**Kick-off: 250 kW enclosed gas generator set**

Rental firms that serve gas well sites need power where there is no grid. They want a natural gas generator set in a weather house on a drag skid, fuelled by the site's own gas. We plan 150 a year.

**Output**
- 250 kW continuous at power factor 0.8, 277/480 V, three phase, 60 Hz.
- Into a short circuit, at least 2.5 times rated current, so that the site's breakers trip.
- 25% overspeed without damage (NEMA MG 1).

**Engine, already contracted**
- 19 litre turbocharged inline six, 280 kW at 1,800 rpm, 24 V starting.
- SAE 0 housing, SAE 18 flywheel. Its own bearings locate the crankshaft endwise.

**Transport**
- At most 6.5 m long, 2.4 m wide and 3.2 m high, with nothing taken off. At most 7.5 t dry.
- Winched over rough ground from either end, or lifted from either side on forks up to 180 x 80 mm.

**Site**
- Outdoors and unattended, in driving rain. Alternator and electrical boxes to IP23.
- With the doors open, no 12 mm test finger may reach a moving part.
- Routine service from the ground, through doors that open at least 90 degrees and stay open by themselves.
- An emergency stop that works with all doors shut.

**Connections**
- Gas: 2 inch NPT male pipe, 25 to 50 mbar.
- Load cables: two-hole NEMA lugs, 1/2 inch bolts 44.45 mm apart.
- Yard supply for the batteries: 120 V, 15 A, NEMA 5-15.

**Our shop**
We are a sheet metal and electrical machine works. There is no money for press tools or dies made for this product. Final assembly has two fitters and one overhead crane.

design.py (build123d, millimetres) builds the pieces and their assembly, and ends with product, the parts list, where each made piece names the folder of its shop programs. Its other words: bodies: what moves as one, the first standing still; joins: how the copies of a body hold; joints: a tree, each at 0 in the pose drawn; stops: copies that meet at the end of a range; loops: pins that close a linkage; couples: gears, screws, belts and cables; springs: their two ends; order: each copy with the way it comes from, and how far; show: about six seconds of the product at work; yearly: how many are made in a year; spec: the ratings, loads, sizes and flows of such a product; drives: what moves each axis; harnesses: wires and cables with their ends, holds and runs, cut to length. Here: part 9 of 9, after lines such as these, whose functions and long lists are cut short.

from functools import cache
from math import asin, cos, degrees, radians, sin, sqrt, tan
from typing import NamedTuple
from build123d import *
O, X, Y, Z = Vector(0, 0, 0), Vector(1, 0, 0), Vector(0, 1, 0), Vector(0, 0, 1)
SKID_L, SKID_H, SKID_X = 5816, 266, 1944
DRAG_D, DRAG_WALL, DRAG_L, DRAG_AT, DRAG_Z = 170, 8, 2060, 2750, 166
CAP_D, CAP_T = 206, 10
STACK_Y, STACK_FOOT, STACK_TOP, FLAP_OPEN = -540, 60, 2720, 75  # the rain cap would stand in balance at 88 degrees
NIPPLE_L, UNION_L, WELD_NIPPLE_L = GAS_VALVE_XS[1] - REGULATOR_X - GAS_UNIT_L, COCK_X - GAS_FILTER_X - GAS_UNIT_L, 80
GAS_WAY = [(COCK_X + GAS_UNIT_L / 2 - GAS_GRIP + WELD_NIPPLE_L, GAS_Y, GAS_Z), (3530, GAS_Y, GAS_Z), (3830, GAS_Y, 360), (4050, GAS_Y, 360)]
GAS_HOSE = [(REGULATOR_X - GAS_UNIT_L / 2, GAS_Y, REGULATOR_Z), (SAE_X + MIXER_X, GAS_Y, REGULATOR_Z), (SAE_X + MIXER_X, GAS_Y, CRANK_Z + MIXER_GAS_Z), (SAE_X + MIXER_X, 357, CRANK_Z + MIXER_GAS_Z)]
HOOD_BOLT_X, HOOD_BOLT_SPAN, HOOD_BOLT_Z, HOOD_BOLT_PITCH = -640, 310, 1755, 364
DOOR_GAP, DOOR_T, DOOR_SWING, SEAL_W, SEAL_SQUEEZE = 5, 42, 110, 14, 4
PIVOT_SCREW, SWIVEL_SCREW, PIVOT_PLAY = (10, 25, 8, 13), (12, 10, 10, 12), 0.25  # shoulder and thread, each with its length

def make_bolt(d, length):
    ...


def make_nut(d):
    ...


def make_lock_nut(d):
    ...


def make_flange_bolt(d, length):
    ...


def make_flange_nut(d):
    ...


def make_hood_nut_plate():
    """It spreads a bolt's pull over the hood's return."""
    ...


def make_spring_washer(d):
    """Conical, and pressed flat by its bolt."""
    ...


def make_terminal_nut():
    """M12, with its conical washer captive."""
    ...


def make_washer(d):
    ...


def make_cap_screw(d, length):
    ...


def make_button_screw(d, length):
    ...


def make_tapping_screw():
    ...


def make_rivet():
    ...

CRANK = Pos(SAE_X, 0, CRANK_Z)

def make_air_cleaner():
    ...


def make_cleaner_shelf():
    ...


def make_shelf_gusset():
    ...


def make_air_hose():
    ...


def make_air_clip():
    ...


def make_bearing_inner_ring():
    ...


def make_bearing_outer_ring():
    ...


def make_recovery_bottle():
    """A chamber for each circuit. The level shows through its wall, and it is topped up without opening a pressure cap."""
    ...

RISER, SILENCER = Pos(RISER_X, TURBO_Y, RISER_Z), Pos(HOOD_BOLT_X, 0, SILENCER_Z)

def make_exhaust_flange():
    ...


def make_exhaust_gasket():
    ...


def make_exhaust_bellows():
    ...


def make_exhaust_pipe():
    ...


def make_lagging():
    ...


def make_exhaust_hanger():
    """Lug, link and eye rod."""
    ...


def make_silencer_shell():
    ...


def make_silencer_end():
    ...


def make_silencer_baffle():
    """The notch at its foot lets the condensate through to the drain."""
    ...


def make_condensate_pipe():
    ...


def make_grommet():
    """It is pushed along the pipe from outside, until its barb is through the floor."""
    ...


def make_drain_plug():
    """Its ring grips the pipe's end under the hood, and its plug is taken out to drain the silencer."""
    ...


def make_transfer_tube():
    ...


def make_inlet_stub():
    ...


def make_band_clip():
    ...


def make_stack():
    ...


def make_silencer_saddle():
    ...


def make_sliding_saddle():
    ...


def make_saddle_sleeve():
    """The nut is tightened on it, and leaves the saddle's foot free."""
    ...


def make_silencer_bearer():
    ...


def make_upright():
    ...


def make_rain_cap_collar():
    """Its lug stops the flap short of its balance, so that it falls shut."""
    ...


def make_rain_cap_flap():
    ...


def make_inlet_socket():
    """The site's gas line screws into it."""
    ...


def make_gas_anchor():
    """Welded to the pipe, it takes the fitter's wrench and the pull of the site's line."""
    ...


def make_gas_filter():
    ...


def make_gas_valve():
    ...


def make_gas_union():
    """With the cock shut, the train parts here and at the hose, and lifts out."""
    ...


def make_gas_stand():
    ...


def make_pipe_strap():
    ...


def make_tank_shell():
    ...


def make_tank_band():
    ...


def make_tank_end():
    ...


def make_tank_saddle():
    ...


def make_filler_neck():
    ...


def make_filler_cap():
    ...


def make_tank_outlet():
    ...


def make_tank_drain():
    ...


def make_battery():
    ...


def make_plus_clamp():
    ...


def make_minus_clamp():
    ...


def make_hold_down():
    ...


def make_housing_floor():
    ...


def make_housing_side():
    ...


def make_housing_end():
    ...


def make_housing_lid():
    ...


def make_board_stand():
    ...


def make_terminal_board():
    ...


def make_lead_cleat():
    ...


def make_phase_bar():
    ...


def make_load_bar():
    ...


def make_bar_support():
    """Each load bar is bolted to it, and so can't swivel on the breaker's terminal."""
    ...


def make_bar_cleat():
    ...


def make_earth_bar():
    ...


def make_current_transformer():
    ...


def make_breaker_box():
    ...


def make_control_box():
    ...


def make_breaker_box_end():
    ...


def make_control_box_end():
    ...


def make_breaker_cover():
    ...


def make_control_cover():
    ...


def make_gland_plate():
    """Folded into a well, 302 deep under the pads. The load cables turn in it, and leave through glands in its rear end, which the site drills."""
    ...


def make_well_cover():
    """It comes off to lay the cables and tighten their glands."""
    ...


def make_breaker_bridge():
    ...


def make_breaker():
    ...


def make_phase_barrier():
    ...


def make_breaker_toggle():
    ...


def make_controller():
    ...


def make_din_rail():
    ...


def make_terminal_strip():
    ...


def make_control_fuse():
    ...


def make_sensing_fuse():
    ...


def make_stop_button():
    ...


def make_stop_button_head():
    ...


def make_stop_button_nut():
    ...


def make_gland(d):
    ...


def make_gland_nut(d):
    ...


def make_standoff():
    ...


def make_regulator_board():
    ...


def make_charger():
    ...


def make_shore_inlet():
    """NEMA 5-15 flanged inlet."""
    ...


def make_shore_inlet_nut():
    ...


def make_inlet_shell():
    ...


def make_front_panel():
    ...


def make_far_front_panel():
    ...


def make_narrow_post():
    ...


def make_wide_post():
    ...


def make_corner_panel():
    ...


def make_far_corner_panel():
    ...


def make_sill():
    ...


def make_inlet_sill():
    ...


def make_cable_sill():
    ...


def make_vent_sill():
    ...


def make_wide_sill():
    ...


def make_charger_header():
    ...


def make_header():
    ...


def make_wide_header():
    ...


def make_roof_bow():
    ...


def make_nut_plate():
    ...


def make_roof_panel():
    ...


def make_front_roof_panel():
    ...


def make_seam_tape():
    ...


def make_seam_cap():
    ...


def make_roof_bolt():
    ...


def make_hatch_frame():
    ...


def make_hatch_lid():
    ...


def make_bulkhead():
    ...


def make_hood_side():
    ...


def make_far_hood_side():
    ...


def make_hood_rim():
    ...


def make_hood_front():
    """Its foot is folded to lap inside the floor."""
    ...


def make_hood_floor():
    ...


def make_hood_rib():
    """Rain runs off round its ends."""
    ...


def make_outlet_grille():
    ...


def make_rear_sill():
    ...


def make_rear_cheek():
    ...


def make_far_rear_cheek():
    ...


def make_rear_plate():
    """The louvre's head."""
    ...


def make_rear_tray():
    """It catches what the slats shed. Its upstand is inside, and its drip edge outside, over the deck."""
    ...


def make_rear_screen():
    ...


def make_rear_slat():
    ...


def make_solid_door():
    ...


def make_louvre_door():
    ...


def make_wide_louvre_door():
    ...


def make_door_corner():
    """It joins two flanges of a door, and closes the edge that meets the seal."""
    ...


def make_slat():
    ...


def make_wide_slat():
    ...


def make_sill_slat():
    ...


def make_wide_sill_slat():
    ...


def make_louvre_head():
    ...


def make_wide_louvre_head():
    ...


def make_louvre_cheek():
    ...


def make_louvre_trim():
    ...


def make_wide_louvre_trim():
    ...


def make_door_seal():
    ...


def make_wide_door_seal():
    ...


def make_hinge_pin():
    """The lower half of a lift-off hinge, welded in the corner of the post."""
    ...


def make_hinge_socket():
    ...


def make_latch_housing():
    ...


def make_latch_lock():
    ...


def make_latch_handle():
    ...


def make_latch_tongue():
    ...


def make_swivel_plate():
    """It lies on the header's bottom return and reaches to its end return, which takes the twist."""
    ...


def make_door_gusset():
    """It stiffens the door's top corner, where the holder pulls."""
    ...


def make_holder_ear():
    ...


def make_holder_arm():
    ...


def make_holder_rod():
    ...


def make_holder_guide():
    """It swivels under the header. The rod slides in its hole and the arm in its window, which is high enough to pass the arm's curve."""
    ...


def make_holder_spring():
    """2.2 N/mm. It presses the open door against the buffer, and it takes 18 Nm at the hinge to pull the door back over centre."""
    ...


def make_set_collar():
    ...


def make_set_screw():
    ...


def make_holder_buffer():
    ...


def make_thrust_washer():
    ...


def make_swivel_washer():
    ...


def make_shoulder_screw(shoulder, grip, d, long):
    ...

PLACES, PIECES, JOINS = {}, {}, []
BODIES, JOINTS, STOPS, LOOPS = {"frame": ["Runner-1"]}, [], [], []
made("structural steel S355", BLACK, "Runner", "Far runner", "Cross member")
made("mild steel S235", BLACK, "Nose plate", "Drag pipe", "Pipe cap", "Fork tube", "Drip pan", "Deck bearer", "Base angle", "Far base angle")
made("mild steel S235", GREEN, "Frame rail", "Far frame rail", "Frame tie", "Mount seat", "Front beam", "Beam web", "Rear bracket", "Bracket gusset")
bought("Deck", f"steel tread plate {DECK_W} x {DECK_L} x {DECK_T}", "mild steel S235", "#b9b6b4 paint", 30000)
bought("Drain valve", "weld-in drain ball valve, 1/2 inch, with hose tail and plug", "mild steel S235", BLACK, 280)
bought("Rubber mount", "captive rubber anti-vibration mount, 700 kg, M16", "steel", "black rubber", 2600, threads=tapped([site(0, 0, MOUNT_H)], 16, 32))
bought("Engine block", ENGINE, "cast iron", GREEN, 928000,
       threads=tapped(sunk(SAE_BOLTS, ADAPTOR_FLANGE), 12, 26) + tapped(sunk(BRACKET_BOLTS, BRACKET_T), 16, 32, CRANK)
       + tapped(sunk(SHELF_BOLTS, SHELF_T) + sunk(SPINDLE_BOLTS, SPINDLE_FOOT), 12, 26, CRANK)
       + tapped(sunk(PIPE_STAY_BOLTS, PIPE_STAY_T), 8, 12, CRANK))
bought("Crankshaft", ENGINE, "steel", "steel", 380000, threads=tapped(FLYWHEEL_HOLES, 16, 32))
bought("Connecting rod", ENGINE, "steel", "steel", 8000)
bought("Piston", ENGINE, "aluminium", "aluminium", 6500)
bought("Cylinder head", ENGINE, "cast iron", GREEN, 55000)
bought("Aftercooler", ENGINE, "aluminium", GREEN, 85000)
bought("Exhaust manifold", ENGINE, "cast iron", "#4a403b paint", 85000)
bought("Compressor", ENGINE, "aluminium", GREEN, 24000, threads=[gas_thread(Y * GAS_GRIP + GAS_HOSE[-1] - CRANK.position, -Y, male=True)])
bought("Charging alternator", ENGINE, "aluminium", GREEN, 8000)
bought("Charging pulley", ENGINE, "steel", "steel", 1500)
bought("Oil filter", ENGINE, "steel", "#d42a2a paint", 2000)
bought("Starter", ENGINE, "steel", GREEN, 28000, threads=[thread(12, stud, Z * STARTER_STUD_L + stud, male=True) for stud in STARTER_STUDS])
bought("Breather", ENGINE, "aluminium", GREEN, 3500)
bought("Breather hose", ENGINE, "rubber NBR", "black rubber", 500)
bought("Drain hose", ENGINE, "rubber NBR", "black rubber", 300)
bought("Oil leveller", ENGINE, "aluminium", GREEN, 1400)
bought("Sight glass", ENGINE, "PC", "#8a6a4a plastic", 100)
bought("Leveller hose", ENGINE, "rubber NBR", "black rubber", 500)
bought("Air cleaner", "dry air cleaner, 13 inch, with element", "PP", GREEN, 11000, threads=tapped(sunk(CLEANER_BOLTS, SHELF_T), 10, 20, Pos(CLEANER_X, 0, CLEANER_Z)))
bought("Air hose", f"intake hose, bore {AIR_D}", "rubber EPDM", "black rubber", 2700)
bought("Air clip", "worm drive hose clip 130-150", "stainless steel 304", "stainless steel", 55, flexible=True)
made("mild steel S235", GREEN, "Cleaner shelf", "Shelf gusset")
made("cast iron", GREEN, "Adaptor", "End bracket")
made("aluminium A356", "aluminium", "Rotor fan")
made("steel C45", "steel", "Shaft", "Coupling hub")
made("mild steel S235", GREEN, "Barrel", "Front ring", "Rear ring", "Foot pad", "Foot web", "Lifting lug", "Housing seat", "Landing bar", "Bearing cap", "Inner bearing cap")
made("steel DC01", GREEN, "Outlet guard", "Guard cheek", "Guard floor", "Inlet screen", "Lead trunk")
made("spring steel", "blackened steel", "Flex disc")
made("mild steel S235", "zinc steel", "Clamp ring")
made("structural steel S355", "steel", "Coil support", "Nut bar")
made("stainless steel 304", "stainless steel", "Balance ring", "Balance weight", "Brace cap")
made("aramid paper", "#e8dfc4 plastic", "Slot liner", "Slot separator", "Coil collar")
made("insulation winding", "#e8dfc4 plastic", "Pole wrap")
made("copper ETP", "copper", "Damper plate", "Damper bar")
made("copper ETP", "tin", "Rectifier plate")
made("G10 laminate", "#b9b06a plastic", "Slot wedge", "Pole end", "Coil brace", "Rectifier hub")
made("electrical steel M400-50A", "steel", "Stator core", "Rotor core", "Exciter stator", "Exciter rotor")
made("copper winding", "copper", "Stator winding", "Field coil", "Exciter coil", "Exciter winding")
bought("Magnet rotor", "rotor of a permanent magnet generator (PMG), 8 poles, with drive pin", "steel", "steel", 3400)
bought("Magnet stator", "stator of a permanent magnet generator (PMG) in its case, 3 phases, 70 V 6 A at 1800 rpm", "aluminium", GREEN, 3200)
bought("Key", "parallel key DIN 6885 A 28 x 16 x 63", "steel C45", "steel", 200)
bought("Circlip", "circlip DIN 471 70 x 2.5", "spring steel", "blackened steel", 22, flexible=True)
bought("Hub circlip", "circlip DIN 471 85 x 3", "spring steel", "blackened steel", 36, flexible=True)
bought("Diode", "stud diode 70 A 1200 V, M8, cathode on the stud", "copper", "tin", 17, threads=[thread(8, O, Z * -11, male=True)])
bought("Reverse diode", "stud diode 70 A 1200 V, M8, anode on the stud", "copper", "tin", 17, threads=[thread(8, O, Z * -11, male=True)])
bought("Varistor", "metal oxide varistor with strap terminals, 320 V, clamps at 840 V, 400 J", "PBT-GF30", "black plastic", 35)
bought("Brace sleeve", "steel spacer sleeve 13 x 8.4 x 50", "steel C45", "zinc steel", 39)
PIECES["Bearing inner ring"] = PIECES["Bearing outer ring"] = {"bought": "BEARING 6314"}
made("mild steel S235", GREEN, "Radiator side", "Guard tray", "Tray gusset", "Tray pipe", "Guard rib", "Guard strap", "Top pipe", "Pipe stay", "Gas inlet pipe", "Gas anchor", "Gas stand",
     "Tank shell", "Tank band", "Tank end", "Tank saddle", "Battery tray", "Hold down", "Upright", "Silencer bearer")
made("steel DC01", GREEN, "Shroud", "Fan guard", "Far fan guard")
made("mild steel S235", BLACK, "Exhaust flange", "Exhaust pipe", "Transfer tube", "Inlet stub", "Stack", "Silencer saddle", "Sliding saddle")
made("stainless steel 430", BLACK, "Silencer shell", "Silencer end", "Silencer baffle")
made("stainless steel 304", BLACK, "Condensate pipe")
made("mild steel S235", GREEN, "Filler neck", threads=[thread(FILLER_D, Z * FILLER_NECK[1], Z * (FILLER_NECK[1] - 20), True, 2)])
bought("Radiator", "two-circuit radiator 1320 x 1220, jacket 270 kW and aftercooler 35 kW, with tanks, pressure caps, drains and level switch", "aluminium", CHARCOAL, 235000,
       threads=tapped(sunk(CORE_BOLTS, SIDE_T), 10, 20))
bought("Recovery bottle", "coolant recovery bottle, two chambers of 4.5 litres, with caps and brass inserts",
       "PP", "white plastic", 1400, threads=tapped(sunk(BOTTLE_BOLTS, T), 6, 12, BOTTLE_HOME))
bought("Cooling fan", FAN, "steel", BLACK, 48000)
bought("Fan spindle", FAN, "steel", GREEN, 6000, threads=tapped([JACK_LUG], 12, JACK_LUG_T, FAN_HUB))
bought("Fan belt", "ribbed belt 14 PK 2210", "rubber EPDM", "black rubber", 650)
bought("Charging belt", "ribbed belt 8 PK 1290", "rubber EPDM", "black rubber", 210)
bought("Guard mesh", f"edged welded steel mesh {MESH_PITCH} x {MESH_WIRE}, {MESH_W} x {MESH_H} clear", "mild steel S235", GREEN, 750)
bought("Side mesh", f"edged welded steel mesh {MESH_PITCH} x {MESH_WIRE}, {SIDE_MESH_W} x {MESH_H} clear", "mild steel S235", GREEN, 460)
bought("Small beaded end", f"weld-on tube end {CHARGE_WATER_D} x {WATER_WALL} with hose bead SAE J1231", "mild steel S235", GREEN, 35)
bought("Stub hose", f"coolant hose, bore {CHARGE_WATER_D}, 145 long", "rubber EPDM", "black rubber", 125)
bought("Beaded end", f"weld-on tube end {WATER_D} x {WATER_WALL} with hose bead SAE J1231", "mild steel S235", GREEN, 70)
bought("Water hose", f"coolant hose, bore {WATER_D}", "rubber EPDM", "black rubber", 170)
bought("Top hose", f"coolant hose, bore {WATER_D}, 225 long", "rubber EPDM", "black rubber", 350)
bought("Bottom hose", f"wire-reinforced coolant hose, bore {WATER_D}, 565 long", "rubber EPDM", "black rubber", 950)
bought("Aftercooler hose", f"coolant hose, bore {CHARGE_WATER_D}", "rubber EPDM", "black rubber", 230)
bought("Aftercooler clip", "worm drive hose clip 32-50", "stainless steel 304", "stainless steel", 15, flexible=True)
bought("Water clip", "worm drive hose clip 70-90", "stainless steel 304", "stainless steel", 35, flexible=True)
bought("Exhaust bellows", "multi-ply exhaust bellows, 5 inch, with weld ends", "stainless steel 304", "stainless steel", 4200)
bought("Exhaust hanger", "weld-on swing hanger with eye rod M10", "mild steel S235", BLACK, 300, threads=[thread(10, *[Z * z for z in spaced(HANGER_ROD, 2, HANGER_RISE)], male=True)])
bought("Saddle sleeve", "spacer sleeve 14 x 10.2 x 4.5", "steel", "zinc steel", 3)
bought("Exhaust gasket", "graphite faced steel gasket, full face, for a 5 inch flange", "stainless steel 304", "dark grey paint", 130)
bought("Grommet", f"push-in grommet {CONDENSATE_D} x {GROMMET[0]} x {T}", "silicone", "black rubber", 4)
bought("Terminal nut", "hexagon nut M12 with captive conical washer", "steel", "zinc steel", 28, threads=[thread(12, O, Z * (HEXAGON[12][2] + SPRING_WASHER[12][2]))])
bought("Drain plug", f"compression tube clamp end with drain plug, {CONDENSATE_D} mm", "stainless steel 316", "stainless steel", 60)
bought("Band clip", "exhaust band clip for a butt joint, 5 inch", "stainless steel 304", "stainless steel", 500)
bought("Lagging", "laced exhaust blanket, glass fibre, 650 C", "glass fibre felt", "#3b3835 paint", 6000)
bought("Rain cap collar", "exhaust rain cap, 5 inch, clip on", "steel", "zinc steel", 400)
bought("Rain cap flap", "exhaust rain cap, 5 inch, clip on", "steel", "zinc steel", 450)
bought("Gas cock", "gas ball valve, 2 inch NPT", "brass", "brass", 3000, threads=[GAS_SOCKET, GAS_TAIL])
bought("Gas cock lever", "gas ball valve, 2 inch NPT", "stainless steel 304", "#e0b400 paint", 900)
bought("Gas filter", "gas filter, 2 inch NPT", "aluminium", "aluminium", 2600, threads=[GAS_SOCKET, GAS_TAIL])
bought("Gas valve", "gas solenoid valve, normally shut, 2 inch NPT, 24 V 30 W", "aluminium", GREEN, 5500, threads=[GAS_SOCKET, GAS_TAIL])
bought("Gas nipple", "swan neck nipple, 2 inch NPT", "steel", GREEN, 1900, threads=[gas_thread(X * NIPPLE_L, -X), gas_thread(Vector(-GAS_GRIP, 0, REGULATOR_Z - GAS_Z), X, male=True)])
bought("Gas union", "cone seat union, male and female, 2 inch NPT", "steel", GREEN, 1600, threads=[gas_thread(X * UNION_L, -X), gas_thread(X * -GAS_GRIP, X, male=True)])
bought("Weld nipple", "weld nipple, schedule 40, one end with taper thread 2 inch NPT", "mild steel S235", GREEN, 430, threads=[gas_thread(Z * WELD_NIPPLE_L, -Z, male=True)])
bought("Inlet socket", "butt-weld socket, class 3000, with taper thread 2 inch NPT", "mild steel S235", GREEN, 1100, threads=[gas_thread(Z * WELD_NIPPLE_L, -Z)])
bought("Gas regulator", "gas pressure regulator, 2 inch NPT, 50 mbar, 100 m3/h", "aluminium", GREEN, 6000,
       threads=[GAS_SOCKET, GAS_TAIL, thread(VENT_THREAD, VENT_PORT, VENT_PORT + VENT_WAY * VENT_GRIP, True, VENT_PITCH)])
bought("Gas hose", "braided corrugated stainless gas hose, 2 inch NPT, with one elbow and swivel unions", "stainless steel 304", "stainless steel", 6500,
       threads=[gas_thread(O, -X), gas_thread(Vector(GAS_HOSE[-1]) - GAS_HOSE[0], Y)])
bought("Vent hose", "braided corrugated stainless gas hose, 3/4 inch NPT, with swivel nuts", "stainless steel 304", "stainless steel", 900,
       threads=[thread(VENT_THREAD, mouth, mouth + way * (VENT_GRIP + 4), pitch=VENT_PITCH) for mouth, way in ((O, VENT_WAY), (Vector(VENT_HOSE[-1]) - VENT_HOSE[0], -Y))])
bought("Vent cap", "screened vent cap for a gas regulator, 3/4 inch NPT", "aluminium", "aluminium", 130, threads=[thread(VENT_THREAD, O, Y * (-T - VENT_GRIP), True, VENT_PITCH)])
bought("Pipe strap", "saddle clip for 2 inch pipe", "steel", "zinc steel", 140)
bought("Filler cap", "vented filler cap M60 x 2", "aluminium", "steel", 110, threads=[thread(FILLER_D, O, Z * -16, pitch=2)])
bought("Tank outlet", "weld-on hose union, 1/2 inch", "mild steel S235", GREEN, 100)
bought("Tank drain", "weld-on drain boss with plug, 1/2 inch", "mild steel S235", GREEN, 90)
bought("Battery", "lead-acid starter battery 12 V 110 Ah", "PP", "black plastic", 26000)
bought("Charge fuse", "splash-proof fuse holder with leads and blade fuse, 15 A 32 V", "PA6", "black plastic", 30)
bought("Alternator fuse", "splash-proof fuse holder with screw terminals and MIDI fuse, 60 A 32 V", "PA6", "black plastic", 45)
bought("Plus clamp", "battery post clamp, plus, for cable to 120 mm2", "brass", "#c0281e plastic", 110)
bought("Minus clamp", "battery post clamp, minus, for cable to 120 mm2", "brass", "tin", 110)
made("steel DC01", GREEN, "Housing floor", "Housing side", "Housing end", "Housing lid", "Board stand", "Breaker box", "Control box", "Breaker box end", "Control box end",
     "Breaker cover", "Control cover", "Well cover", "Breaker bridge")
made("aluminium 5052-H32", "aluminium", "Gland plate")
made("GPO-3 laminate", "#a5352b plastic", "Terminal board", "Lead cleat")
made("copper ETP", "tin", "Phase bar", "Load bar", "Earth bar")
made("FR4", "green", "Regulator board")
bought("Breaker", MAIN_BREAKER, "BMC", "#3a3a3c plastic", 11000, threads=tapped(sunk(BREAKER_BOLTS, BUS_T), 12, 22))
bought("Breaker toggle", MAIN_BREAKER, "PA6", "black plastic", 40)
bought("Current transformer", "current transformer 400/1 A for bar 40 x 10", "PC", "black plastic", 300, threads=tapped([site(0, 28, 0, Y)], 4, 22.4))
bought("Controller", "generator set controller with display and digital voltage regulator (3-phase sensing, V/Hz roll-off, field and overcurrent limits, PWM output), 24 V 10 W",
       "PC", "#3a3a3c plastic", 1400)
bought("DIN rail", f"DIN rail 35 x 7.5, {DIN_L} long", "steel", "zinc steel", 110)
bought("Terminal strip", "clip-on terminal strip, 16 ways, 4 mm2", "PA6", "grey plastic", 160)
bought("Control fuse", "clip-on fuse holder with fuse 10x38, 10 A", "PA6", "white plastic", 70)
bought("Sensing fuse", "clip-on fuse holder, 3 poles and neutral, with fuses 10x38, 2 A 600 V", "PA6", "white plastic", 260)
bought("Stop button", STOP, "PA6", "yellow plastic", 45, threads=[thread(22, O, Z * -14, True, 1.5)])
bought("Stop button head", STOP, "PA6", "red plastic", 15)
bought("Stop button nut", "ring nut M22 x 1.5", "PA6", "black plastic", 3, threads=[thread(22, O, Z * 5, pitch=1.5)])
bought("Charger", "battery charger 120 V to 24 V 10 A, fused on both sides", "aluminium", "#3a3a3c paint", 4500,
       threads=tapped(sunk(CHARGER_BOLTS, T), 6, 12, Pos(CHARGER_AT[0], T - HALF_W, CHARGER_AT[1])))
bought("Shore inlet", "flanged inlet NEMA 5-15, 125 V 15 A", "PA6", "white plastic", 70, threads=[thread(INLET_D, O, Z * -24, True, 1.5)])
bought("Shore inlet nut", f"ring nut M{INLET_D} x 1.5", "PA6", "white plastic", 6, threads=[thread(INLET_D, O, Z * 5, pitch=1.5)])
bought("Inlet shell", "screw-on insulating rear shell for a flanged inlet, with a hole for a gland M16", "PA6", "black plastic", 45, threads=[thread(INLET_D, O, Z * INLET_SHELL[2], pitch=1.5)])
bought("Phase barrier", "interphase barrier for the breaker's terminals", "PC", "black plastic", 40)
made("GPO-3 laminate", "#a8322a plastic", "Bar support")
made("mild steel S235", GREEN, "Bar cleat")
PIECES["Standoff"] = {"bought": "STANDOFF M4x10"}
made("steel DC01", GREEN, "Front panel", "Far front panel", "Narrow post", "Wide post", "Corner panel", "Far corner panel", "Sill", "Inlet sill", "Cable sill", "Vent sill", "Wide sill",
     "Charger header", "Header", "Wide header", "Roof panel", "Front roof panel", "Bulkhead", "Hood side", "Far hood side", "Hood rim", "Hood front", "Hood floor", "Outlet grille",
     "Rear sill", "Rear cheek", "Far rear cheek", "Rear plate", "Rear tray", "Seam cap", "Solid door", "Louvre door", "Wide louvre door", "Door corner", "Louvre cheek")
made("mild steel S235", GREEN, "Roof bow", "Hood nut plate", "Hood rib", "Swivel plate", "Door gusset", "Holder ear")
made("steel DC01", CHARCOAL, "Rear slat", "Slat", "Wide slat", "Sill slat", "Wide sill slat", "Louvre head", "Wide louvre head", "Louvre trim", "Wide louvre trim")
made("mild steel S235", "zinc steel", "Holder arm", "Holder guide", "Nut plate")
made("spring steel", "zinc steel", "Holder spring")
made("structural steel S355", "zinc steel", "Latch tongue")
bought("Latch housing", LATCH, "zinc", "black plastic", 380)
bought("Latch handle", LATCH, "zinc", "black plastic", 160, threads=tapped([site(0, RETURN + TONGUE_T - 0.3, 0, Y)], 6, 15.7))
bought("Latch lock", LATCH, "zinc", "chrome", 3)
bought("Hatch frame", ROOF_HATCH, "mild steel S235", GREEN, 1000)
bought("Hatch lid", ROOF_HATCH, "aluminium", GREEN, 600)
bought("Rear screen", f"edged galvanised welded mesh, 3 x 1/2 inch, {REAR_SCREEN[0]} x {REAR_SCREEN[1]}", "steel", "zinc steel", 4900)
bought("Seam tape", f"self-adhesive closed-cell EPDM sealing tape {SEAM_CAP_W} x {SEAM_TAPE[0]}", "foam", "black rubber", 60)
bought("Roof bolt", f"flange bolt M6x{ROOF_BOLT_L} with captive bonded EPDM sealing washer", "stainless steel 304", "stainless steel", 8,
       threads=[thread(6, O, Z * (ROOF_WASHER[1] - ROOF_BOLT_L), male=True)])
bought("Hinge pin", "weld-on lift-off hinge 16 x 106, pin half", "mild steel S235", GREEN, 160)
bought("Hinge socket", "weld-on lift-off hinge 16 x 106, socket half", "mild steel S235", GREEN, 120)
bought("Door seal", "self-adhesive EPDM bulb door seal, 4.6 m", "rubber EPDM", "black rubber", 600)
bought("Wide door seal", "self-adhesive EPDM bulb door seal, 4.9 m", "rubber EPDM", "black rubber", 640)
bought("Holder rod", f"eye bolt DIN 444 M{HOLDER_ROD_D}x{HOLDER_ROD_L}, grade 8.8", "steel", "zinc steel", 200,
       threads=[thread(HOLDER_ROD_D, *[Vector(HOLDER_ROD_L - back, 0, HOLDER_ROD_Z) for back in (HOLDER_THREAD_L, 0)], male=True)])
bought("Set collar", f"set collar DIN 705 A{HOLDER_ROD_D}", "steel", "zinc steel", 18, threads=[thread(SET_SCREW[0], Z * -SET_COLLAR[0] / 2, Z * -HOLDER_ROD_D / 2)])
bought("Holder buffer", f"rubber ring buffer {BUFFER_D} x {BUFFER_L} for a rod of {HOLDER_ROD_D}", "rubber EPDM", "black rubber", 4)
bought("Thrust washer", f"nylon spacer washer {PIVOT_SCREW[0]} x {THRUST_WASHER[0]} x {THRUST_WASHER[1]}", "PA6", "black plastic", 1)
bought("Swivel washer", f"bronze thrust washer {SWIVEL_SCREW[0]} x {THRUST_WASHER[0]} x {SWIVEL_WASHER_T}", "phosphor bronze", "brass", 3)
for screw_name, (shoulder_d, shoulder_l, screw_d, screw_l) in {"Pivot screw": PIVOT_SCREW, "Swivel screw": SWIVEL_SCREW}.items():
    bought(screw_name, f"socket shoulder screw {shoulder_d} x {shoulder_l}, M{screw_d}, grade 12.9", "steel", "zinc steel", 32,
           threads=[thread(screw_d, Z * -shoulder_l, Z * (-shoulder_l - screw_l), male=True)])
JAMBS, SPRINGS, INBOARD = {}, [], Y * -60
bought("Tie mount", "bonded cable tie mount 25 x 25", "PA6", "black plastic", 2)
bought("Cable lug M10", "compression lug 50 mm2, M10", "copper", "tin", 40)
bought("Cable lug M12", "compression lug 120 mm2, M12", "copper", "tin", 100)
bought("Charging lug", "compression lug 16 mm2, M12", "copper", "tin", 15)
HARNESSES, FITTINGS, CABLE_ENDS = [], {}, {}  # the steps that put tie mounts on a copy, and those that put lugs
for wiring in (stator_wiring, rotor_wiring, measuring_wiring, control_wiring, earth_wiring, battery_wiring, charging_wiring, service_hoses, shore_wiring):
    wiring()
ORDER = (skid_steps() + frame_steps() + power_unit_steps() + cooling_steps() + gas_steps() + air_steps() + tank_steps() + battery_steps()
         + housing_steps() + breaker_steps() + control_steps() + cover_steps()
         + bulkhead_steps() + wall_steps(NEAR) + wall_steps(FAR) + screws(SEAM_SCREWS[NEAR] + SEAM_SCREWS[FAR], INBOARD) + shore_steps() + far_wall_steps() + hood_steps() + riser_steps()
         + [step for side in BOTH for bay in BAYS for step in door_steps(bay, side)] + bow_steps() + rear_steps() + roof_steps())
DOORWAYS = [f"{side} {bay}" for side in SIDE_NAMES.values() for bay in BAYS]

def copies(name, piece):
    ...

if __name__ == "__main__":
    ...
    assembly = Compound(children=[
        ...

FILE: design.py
        *copies("Inlet socket", make_inlet_socket()),  # Inlet socket
        *copies("Gas anchor", make_gas_anchor()),  # Gas anchor
        *copies("Gas union", make_gas_union()),  # Gas union
        *copies("Gas filter", make_gas_filter()),  # Gas filter
        *copies("Gas valve", make_gas_valve()),  # Gas valve
        *copies("Pipe strap", make_pipe_strap()),  # Pipe strap
        *copies("Gas stand", make_gas_stand()),  # Gas stand
        *copies("Cleaner shelf", make_cleaner_shelf()),  # Cleaner shelf
        *copies("Shelf gusset", make_shelf_gusset()),  # Shelf gusset
        *copies("Air cleaner", make_air_cleaner()),  # Air cleaner
        *copies("Air hose", make_air_hose()),  # Air hose
        *copies("Air clip", make_air_clip()),  # Air clip
        *copies("Tank shell", make_tank_shell()),  # Tank shell
        *copies("Filler neck", make_filler_neck()),  # Filler neck
        *copies("Tank saddle", make_tank_saddle()),  # Tank saddle
        *copies("Tank end", make_tank_end()),  # Tank end
        *copies("Tank band", make_tank_band()),  # Tank band
        *copies("Tank drain", make_tank_drain()),  # Tank drain
        *copies("Tank outlet", make_tank_outlet()),  # Tank outlet
        *copies("Filler cap", make_filler_cap()),  # Filler cap
        *copies("Battery", make_battery()),  # Battery
        *copies("Plus clamp", make_plus_clamp()),  # Plus clamp
        *copies("Minus clamp", make_minus_clamp()),  # Minus clamp
        *copies("Hold down", make_hold_down()),  # Hold down
        *copies("Housing floor", make_housing_floor()),  # Housing floor
        *copies("Housing side", make_housing_side()),  # Housing side
        *copies("Board stand", make_board_stand()),  # Board stand
        *copies("Gland M32", make_gland(32)),  # Gland M32
        *copies("Gland nut M32", make_gland_nut(32)),  # Gland nut M32
        *copies("Gland M16", make_gland(16)),  # Gland M16
        *copies("Gland nut M16", make_gland_nut(16)),  # Gland nut M16
        *copies("Terminal board", make_terminal_board()),  # Terminal board
        *copies("Phase bar", make_phase_bar()),  # Phase bar
        *copies("Flange nut M8", make_flange_nut(8)),  # Flange nut M8
        *copies("Flange bolt M10x25", make_flange_bolt(10, 25)),  # Flange bolt M10x25
        *copies("Flange nut M10", make_flange_nut(10)),  # Flange nut M10
        *copies("Lead cleat", make_lead_cleat()),  # Lead cleat
        *copies("Regulator board", make_regulator_board()),  # Regulator board
        *copies("Current transformer", make_current_transformer()),  # Current transformer
        *copies("Spring washer M12", make_spring_washer(12)),  # Spring washer M12
        *copies("Spring washer M10", make_spring_washer(10)),  # Spring washer M10
        *copies("Terminal nut", make_terminal_nut()),  # Terminal nut
        *copies("Breaker box", make_breaker_box()),  # Breaker box
        *copies("Breaker bridge", make_breaker_bridge()),  # Breaker bridge
        *copies("Breaker box end", make_breaker_box_end()),  # Breaker box end
        *copies("Earth bar", make_earth_bar()),  # Earth bar
        *copies("Gland M20", make_gland(20)),  # Gland M20
        *copies("Gland nut M20", make_gland_nut(20)),  # Gland nut M20
        *copies("Gland plate", make_gland_plate()),  # Gland plate
        *copies("Well cover", make_well_cover()),  # Well cover
        *copies("Breaker toggle", make_breaker_toggle()),  # Breaker toggle
        *copies("Breaker", make_breaker()),  # Breaker
        *copies("Load bar", make_load_bar()),  # Load bar
        *copies("Bar support", make_bar_support()),  # Bar support
        *copies("Bar cleat", make_bar_cleat()),  # Bar cleat
        *copies("Phase barrier", make_phase_barrier()),  # Phase barrier
        *copies("DIN rail", make_din_rail()),  # DIN rail
        *copies("Sensing fuse", make_sensing_fuse()),  # Sensing fuse
        *copies("Control fuse", make_control_fuse()),  # Control fuse
        *copies("Terminal strip", make_terminal_strip()),  # Terminal strip
        *copies("Control box", make_control_box()),  # Control box
        *copies("Control box end", make_control_box_end()),  # Control box end
        *copies("Stop button head", make_stop_button_head()),  # Stop button head
        *copies("Stop button", make_stop_button()),  # Stop button
        *copies("Stop button nut", make_stop_button_nut()),  # Stop button nut
        *copies("Controller", make_controller()),  # Controller
        *copies("Breaker cover", make_breaker_cover()),  # Breaker cover
        *copies("Housing end", make_housing_end()),  # Housing end
        *copies("Control cover", make_control_cover()),  # Control cover
        *copies("Housing lid", make_housing_lid()),  # Housing lid
        *copies("Bulkhead", make_bulkhead()),  # Bulkhead
        *copies("Front panel", make_front_panel()),  # Front panel
        *copies("Narrow post", make_narrow_post()),  # Narrow post
        *copies("Wide post", make_wide_post()),  # Wide post
        *copies("Corner panel", make_corner_panel()),  # Corner panel
        *copies("Hinge pin", make_hinge_pin()),  # Hinge pin
        *copies("Inlet sill", make_inlet_sill()),  # Inlet sill
        *copies("Charger header", make_charger_header()),  # Charger header
        *copies("Swivel plate", make_swivel_plate()),  # Swivel plate
        *copies("Sill", make_sill()),  # Sill
        *copies("Header", make_header()),  # Header
        *copies("Cable sill", make_cable_sill()),  # Cable sill
        *copies("Vent sill", make_vent_sill()),  # Vent sill
        *copies("Wide header", make_wide_header()),  # Wide header
        *copies("Far front panel", make_far_front_panel()),  # Far front panel
        *copies("Far corner panel", make_far_corner_panel()),  # Far corner panel
        *copies("Wide sill", make_wide_sill()),  # Wide sill
        *copies("Charger", make_charger()),  # Charger
        *copies("Shore inlet", make_shore_inlet()),  # Shore inlet
        *copies("Shore inlet nut", make_shore_inlet_nut()),  # Shore inlet nut
        *copies("Inlet shell", make_inlet_shell()),  # Inlet shell
        *copies("Recovery bottle", make_recovery_bottle()),  # Recovery bottle
        *copies("Silencer shell", make_silencer_shell()),  # Silencer shell
        *copies("Inlet stub", make_inlet_stub()),  # Inlet stub
        *copies("Stack", make_stack()),  # Stack
        *copies("Silencer baffle", make_silencer_baffle()),  # Silencer baffle
        *copies("Transfer tube", make_transfer_tube()),  # Transfer tube
        *copies("Silencer end", make_silencer_end()),  # Silencer end
        *copies("Condensate pipe", make_condensate_pipe()),  # Condensate pipe
        *copies("Grommet", make_grommet()),  # Grommet
        *copies("Drain plug", make_drain_plug()),  # Drain plug
        *copies("Sliding saddle", make_sliding_saddle()),  # Sliding saddle
        *copies("Silencer saddle", make_silencer_saddle()),  # Silencer saddle
        *copies("Band clip", make_band_clip()),  # Band clip
        *copies("Silencer bearer", make_silencer_bearer()),  # Silencer bearer
        *copies("Upright", make_upright()),  # Upright
        *copies("Saddle sleeve", make_saddle_sleeve()),  # Saddle sleeve
        *copies("Hood side", make_hood_side()),  # Hood side
        *copies("Hood nut plate", make_hood_nut_plate()),  # Hood nut plate
        *copies("Far hood side", make_far_hood_side()),  # Far hood side
        *copies("Hood floor", make_hood_floor()),  # Hood floor
        *copies("Hood front", make_hood_front()),  # Hood front
        *copies("Hood rib", make_hood_rib()),  # Hood rib
        *copies("Hood rim", make_hood_rim()),  # Hood rim
        *copies("Outlet grille", make_outlet_grille()),  # Outlet grille
        *copies("Rain cap collar", make_rain_cap_collar()),  # Rain cap collar
        *copies("Rain cap flap", make_rain_cap_flap()),  # Rain cap flap
        *copies("Exhaust flange", make_exhaust_flange()),  # Exhaust flange
        *copies("Exhaust bellows", make_exhaust_bellows()),  # Exhaust bellows
        *copies("Exhaust pipe", make_exhaust_pipe()),  # Exhaust pipe
        *copies("Lagging", make_lagging()),  # Lagging
        *copies("Exhaust hanger", make_exhaust_hanger()),  # Exhaust hanger
        *copies("Exhaust gasket", make_exhaust_gasket()),  # Exhaust gasket
        *copies("Solid door", make_solid_door()),  # Solid door
        *copies("Door seal", make_door_seal()),  # Door seal
        *copies("Hinge socket", make_hinge_socket()),  # Hinge socket
        *copies("Door gusset", make_door_gusset()),  # Door gusset
        *copies("Holder ear", make_holder_ear()),  # Holder ear
        *copies("Door corner", make_door_corner()),  # Door corner
        *copies("Latch housing", make_latch_housing()),  # Latch housing
        *copies("Latch handle", make_latch_handle()),  # Latch handle
        *copies("Latch lock", make_latch_lock()),  # Latch lock
        *copies("Latch tongue", make_latch_tongue()),  # Latch tongue
        *copies("Holder arm", make_holder_arm()),  # Holder arm
        *copies("Holder rod", make_holder_rod()),  # Holder rod
        *copies("Holder guide", make_holder_guide()),  # Holder guide
        *copies("Holder spring", make_holder_spring()),  # Holder spring
        *copies("Holder buffer", make_holder_buffer()),  # Holder buffer
        *copies("Set collar", make_set_collar()),  # Set collar
        *copies("Set screw", make_set_screw()),  # Set screw
        *copies("Thrust washer", make_thrust_washer()),  # Thrust washer
        *copies("Swivel washer", make_swivel_washer()),  # Swivel washer
        *copies("Pivot screw", make_shoulder_screw(*PIVOT_SCREW)),  # Pivot screw
        *copies("Swivel screw", make_shoulder_screw(*SWIVEL_SCREW)),  # Swivel screw
        *copies("Louvre door", make_louvre_door()),  # Louvre door
        *copies("Louvre cheek", make_louvre_cheek()),  # Louvre cheek
        *copies("Slat", make_slat()),  # Slat
        *copies("Sill slat", make_sill_slat()),  # Sill slat
        *copies("Louvre head", make_louvre_head()),  # Louvre head
        *copies("Louvre trim", make_louvre_trim()),  # Louvre trim
        *copies("Wide louvre door", make_wide_louvre_door()),  # Wide louvre door
        *copies("Wide door seal", make_wide_door_seal()),  # Wide door seal
        *copies("Wide slat", make_wide_slat()),  # Wide slat
        *copies("Wide sill slat", make_wide_sill_slat()),  # Wide sill slat
        *copies("Wide louvre head", make_wide_louvre_head()),  # Wide louvre head
        *copies("Wide louvre trim", make_wide_louvre_trim()),  # Wide louvre trim
        *copies("Roof bow", make_roof_bow()),  # Roof bow
        *copies("Nut plate", make_nut_plate()),  # Nut plate
        *copies("Flange bolt M8x16", make_flange_bolt(8, 16)),  # Flange bolt M8x16
        *copies("Flange bolt M8x50", make_flange_bolt(8, 50)),  # Flange bolt M8x50
        *copies("Flange bolt M8x70", make_flange_bolt(8, 70)),  # Flange bolt M8x70
        *copies("Rear cheek", make_rear_cheek()),  # Rear cheek
        *copies("Rear plate", make_rear_plate()),  # Rear plate
        *copies("Rear tray", make_rear_tray()),  # Rear tray
        *copies("Rear screen", make_rear_screen()),  # Rear screen
        *copies("Rear slat", make_rear_slat()),  # Rear slat
        *copies("Far rear cheek", make_far_rear_cheek()),  # Far rear cheek
        *copies("Rear sill", make_rear_sill()),  # Rear sill
        *copies("Front roof panel", make_front_roof_panel()),  # Front roof panel
        *copies("Hatch frame", make_hatch_frame()),  # Hatch frame
        *copies("Hatch lid", make_hatch_lid()),  # Hatch lid
        *copies("Roof panel", make_roof_panel()),  # Roof panel
        *copies("Seam tape", make_seam_tape()),  # Seam tape
        *copies("Seam cap", make_seam_cap()),  # Seam cap
        *copies("Roof bolt", make_roof_bolt()),  # Roof bolt
        *copies("Flange bolt M6x10", make_flange_bolt(6, 10)),  # Flange bolt M6x10
        *copies("Bearing inner ring", make_bearing_inner_ring()),  # Bearing inner ring
        *copies("Bearing outer ring", make_bearing_outer_ring()),  # Bearing outer ring
        *copies("Bolt M6x12", make_bolt(6, 12)),  # Bolt M6x12
        *copies("Bolt M6x16", make_bolt(6, 16)),  # Bolt M6x16
        *copies("Bolt M8x16", make_bolt(8, 16)),  # Bolt M8x16
        *copies("Bolt M8x20", make_bolt(8, 20)),  # Bolt M8x20
        *copies("Bolt M8x30", make_bolt(8, 30)),  # Bolt M8x30
        *copies("Bolt M8x40", make_bolt(8, 40)),  # Bolt M8x40
        *copies("Bolt M8x70", make_bolt(8, 70)),  # Bolt M8x70
        *copies("Bolt M8x90", make_bolt(8, 90)),  # Bolt M8x90
        *copies("Bolt M10x20", make_bolt(10, 20)),  # Bolt M10x20
        *copies("Bolt M10x25", make_bolt(10, 25)),  # Bolt M10x25
        *copies("Bolt M10x30", make_bolt(10, 30)),  # Bolt M10x30
        *copies("Bolt M10x50", make_bolt(10, 50)),  # Bolt M10x50
        *copies("Bolt M10x70", make_bolt(10, 70)),  # Bolt M10x70
        *copies("Bolt M10x220", make_bolt(10, 220)),  # Bolt M10x220
        *copies("Bolt M12x25", make_bolt(12, 25)),  # Bolt M12x25
        *copies("Bolt M12x30", make_bolt(12, 30)),  # Bolt M12x30
        *copies("Bolt M12x35", make_bolt(12, 35)),  # Bolt M12x35
        *copies("Bolt M12x40", make_bolt(12, 40)),  # Bolt M12x40
        *copies("Bolt M12x45", make_bolt(12, 45)),  # Bolt M12x45
        *copies("Bolt M12x80", make_bolt(12, 80)),  # Bolt M12x80
        *copies("Bolt M16x30", make_bolt(16, 30)),  # Bolt M16x30
        *copies("Bolt M16x40", make_bolt(16, 40)),  # Bolt M16x40
        *copies("Bolt M16x45", make_bolt(16, 45)),  # Bolt M16x45
        *copies("Bolt M16x65", make_bolt(16, 65)),  # Bolt M16x65
        *copies("Button screw M5x16", make_button_screw(5, 16)),  # Button screw M5x16
        *copies("Button screw M6x20", make_button_screw(6, 20)),  # Button screw M6x20
        *copies("Cap screw M4x8", make_cap_screw(4, 8)),  # Cap screw M4x8
        *copies("Cap screw M4x25", make_cap_screw(4, 25)),  # Cap screw M4x25
        *copies("Cap screw M5x20", make_cap_screw(5, 20)),  # Cap screw M5x20
        *copies("Cap screw M5x30", make_cap_screw(5, 30)),  # Cap screw M5x30
        *copies("Lock nut M5", make_lock_nut(5)),  # Lock nut M5
        *copies("Lock nut M6", make_lock_nut(6)),  # Lock nut M6
        *copies("Lock nut M8", make_lock_nut(8)),  # Lock nut M8
        *copies("Lock nut M10", make_lock_nut(10)),  # Lock nut M10
        *copies("Lock nut M12", make_lock_nut(12)),  # Lock nut M12
        *copies("Lock nut M16", make_lock_nut(16)),  # Lock nut M16
        *copies("Nut M10", make_nut(10)),  # Nut M10
        *copies("Nut M12", make_nut(12)),  # Nut M12
        *copies("Nut M16", make_nut(16)),  # Nut M16
        *copies("Rivet", make_rivet()),  # Rivet
        *copies("Standoff", make_standoff()),  # Standoff
        *copies("Tapping screw", make_tapping_screw()),  # Tapping screw
        *copies("Washer M6", make_washer(6)),  # Washer M6
        *copies("Washer M12", make_washer(12)),  # Washer M12
    ])

product = {
    "name": "Enclosed natural gas generator set, 250 kW",
    "yearly": 150,
    "pieces": PIECES,
    "bodies": BODIES,
    "joins": JOINS,
    "joints": JOINTS,
    "stops": STOPS,
    "loops": LOOPS,
    "springs": SPRINGS,
    "couples": [{"follows": "fan", "drive": "crank", "between": ["Cooling fan-1", "Crankshaft-1"], "belt": "Fan belt-1"},
                {"follows": "charging pulley", "drive": "crank", "between": ["Charging pulley-1", "Crankshaft-1"], "belt": "Charging belt-1"}],
    "drives": [{"joint": "crank", "by": ["Engine block-1", "Crankshaft-1"], "rated": 1485, "peak": 1630, "speed": 10800, "brake": False}],  # 280 kW at 1800 rpm
    "harnesses": HARNESSES,
    "order": ORDER,
    "show": [
        {"move": {f"{name} latch": 90 for name in DOORWAYS}, "seconds": 0.7},
        {"move": {f"{name} door": DOOR_SWING for name in DOORWAYS}, "seconds": 1.8},
        {"move": {"crank": 360, "rain cap": FLAP_OPEN}, "seconds": 1},
        {"move": {"crank": 1800}, "seconds": 3, "steady": True},
    ],
    "spec": {
        "volts": 480, "amps": 376, "hz": 60, "watts": 250000, "ka": 3.2, "watts_lost": 16000, "cooling": "IC01", "ip": "IP23",
        "grams": 6170000,
        "size": [SKID_L, DRAG_L + 2 * CAP_T, None],
        "mates": [["Engine block-1", "SAE housing 0", CRANK.position, X], ["Adaptor-1", "SAE adaptor 0"], ["Crankshaft-1", "SAE flywheel 18"], ["Flex disc-3", "SAE disc 18"],
                  ["Load bar-1", "NEMA pad 2"], ["DIN rail-1", "DIN rail"], ["Control fuse-1", "DIN foot"], ["Control box end-1", "22 mm hole"],
                  ["Battery-1", "battery post +"], ["Battery-1", "battery post -"], ["Housing floor-1", "gland hole M32"]],
        "flows": [{"of": "natural gas", "bar": 0.05, "in": X * (WELD_NIPPLE_L - 10) + GAS_WAY[-1],
                   "out": Y * -25 + GAS_HOSE[-1], "open": {"gas cock": 0}, "shut": {"gas cock": 90}, "bore": 50},
                  {"of": "exhaust gas", "bar": 0.05, "in": RISER.position, "out": (HOOD_BOLT_X, STACK_Y, STACK_TOP - 10), "open": {"rain cap": FLAP_OPEN}, "bore": 115}],
        "loads": [{"joint": "crank", "newton_metres": 1485}],
    },
}
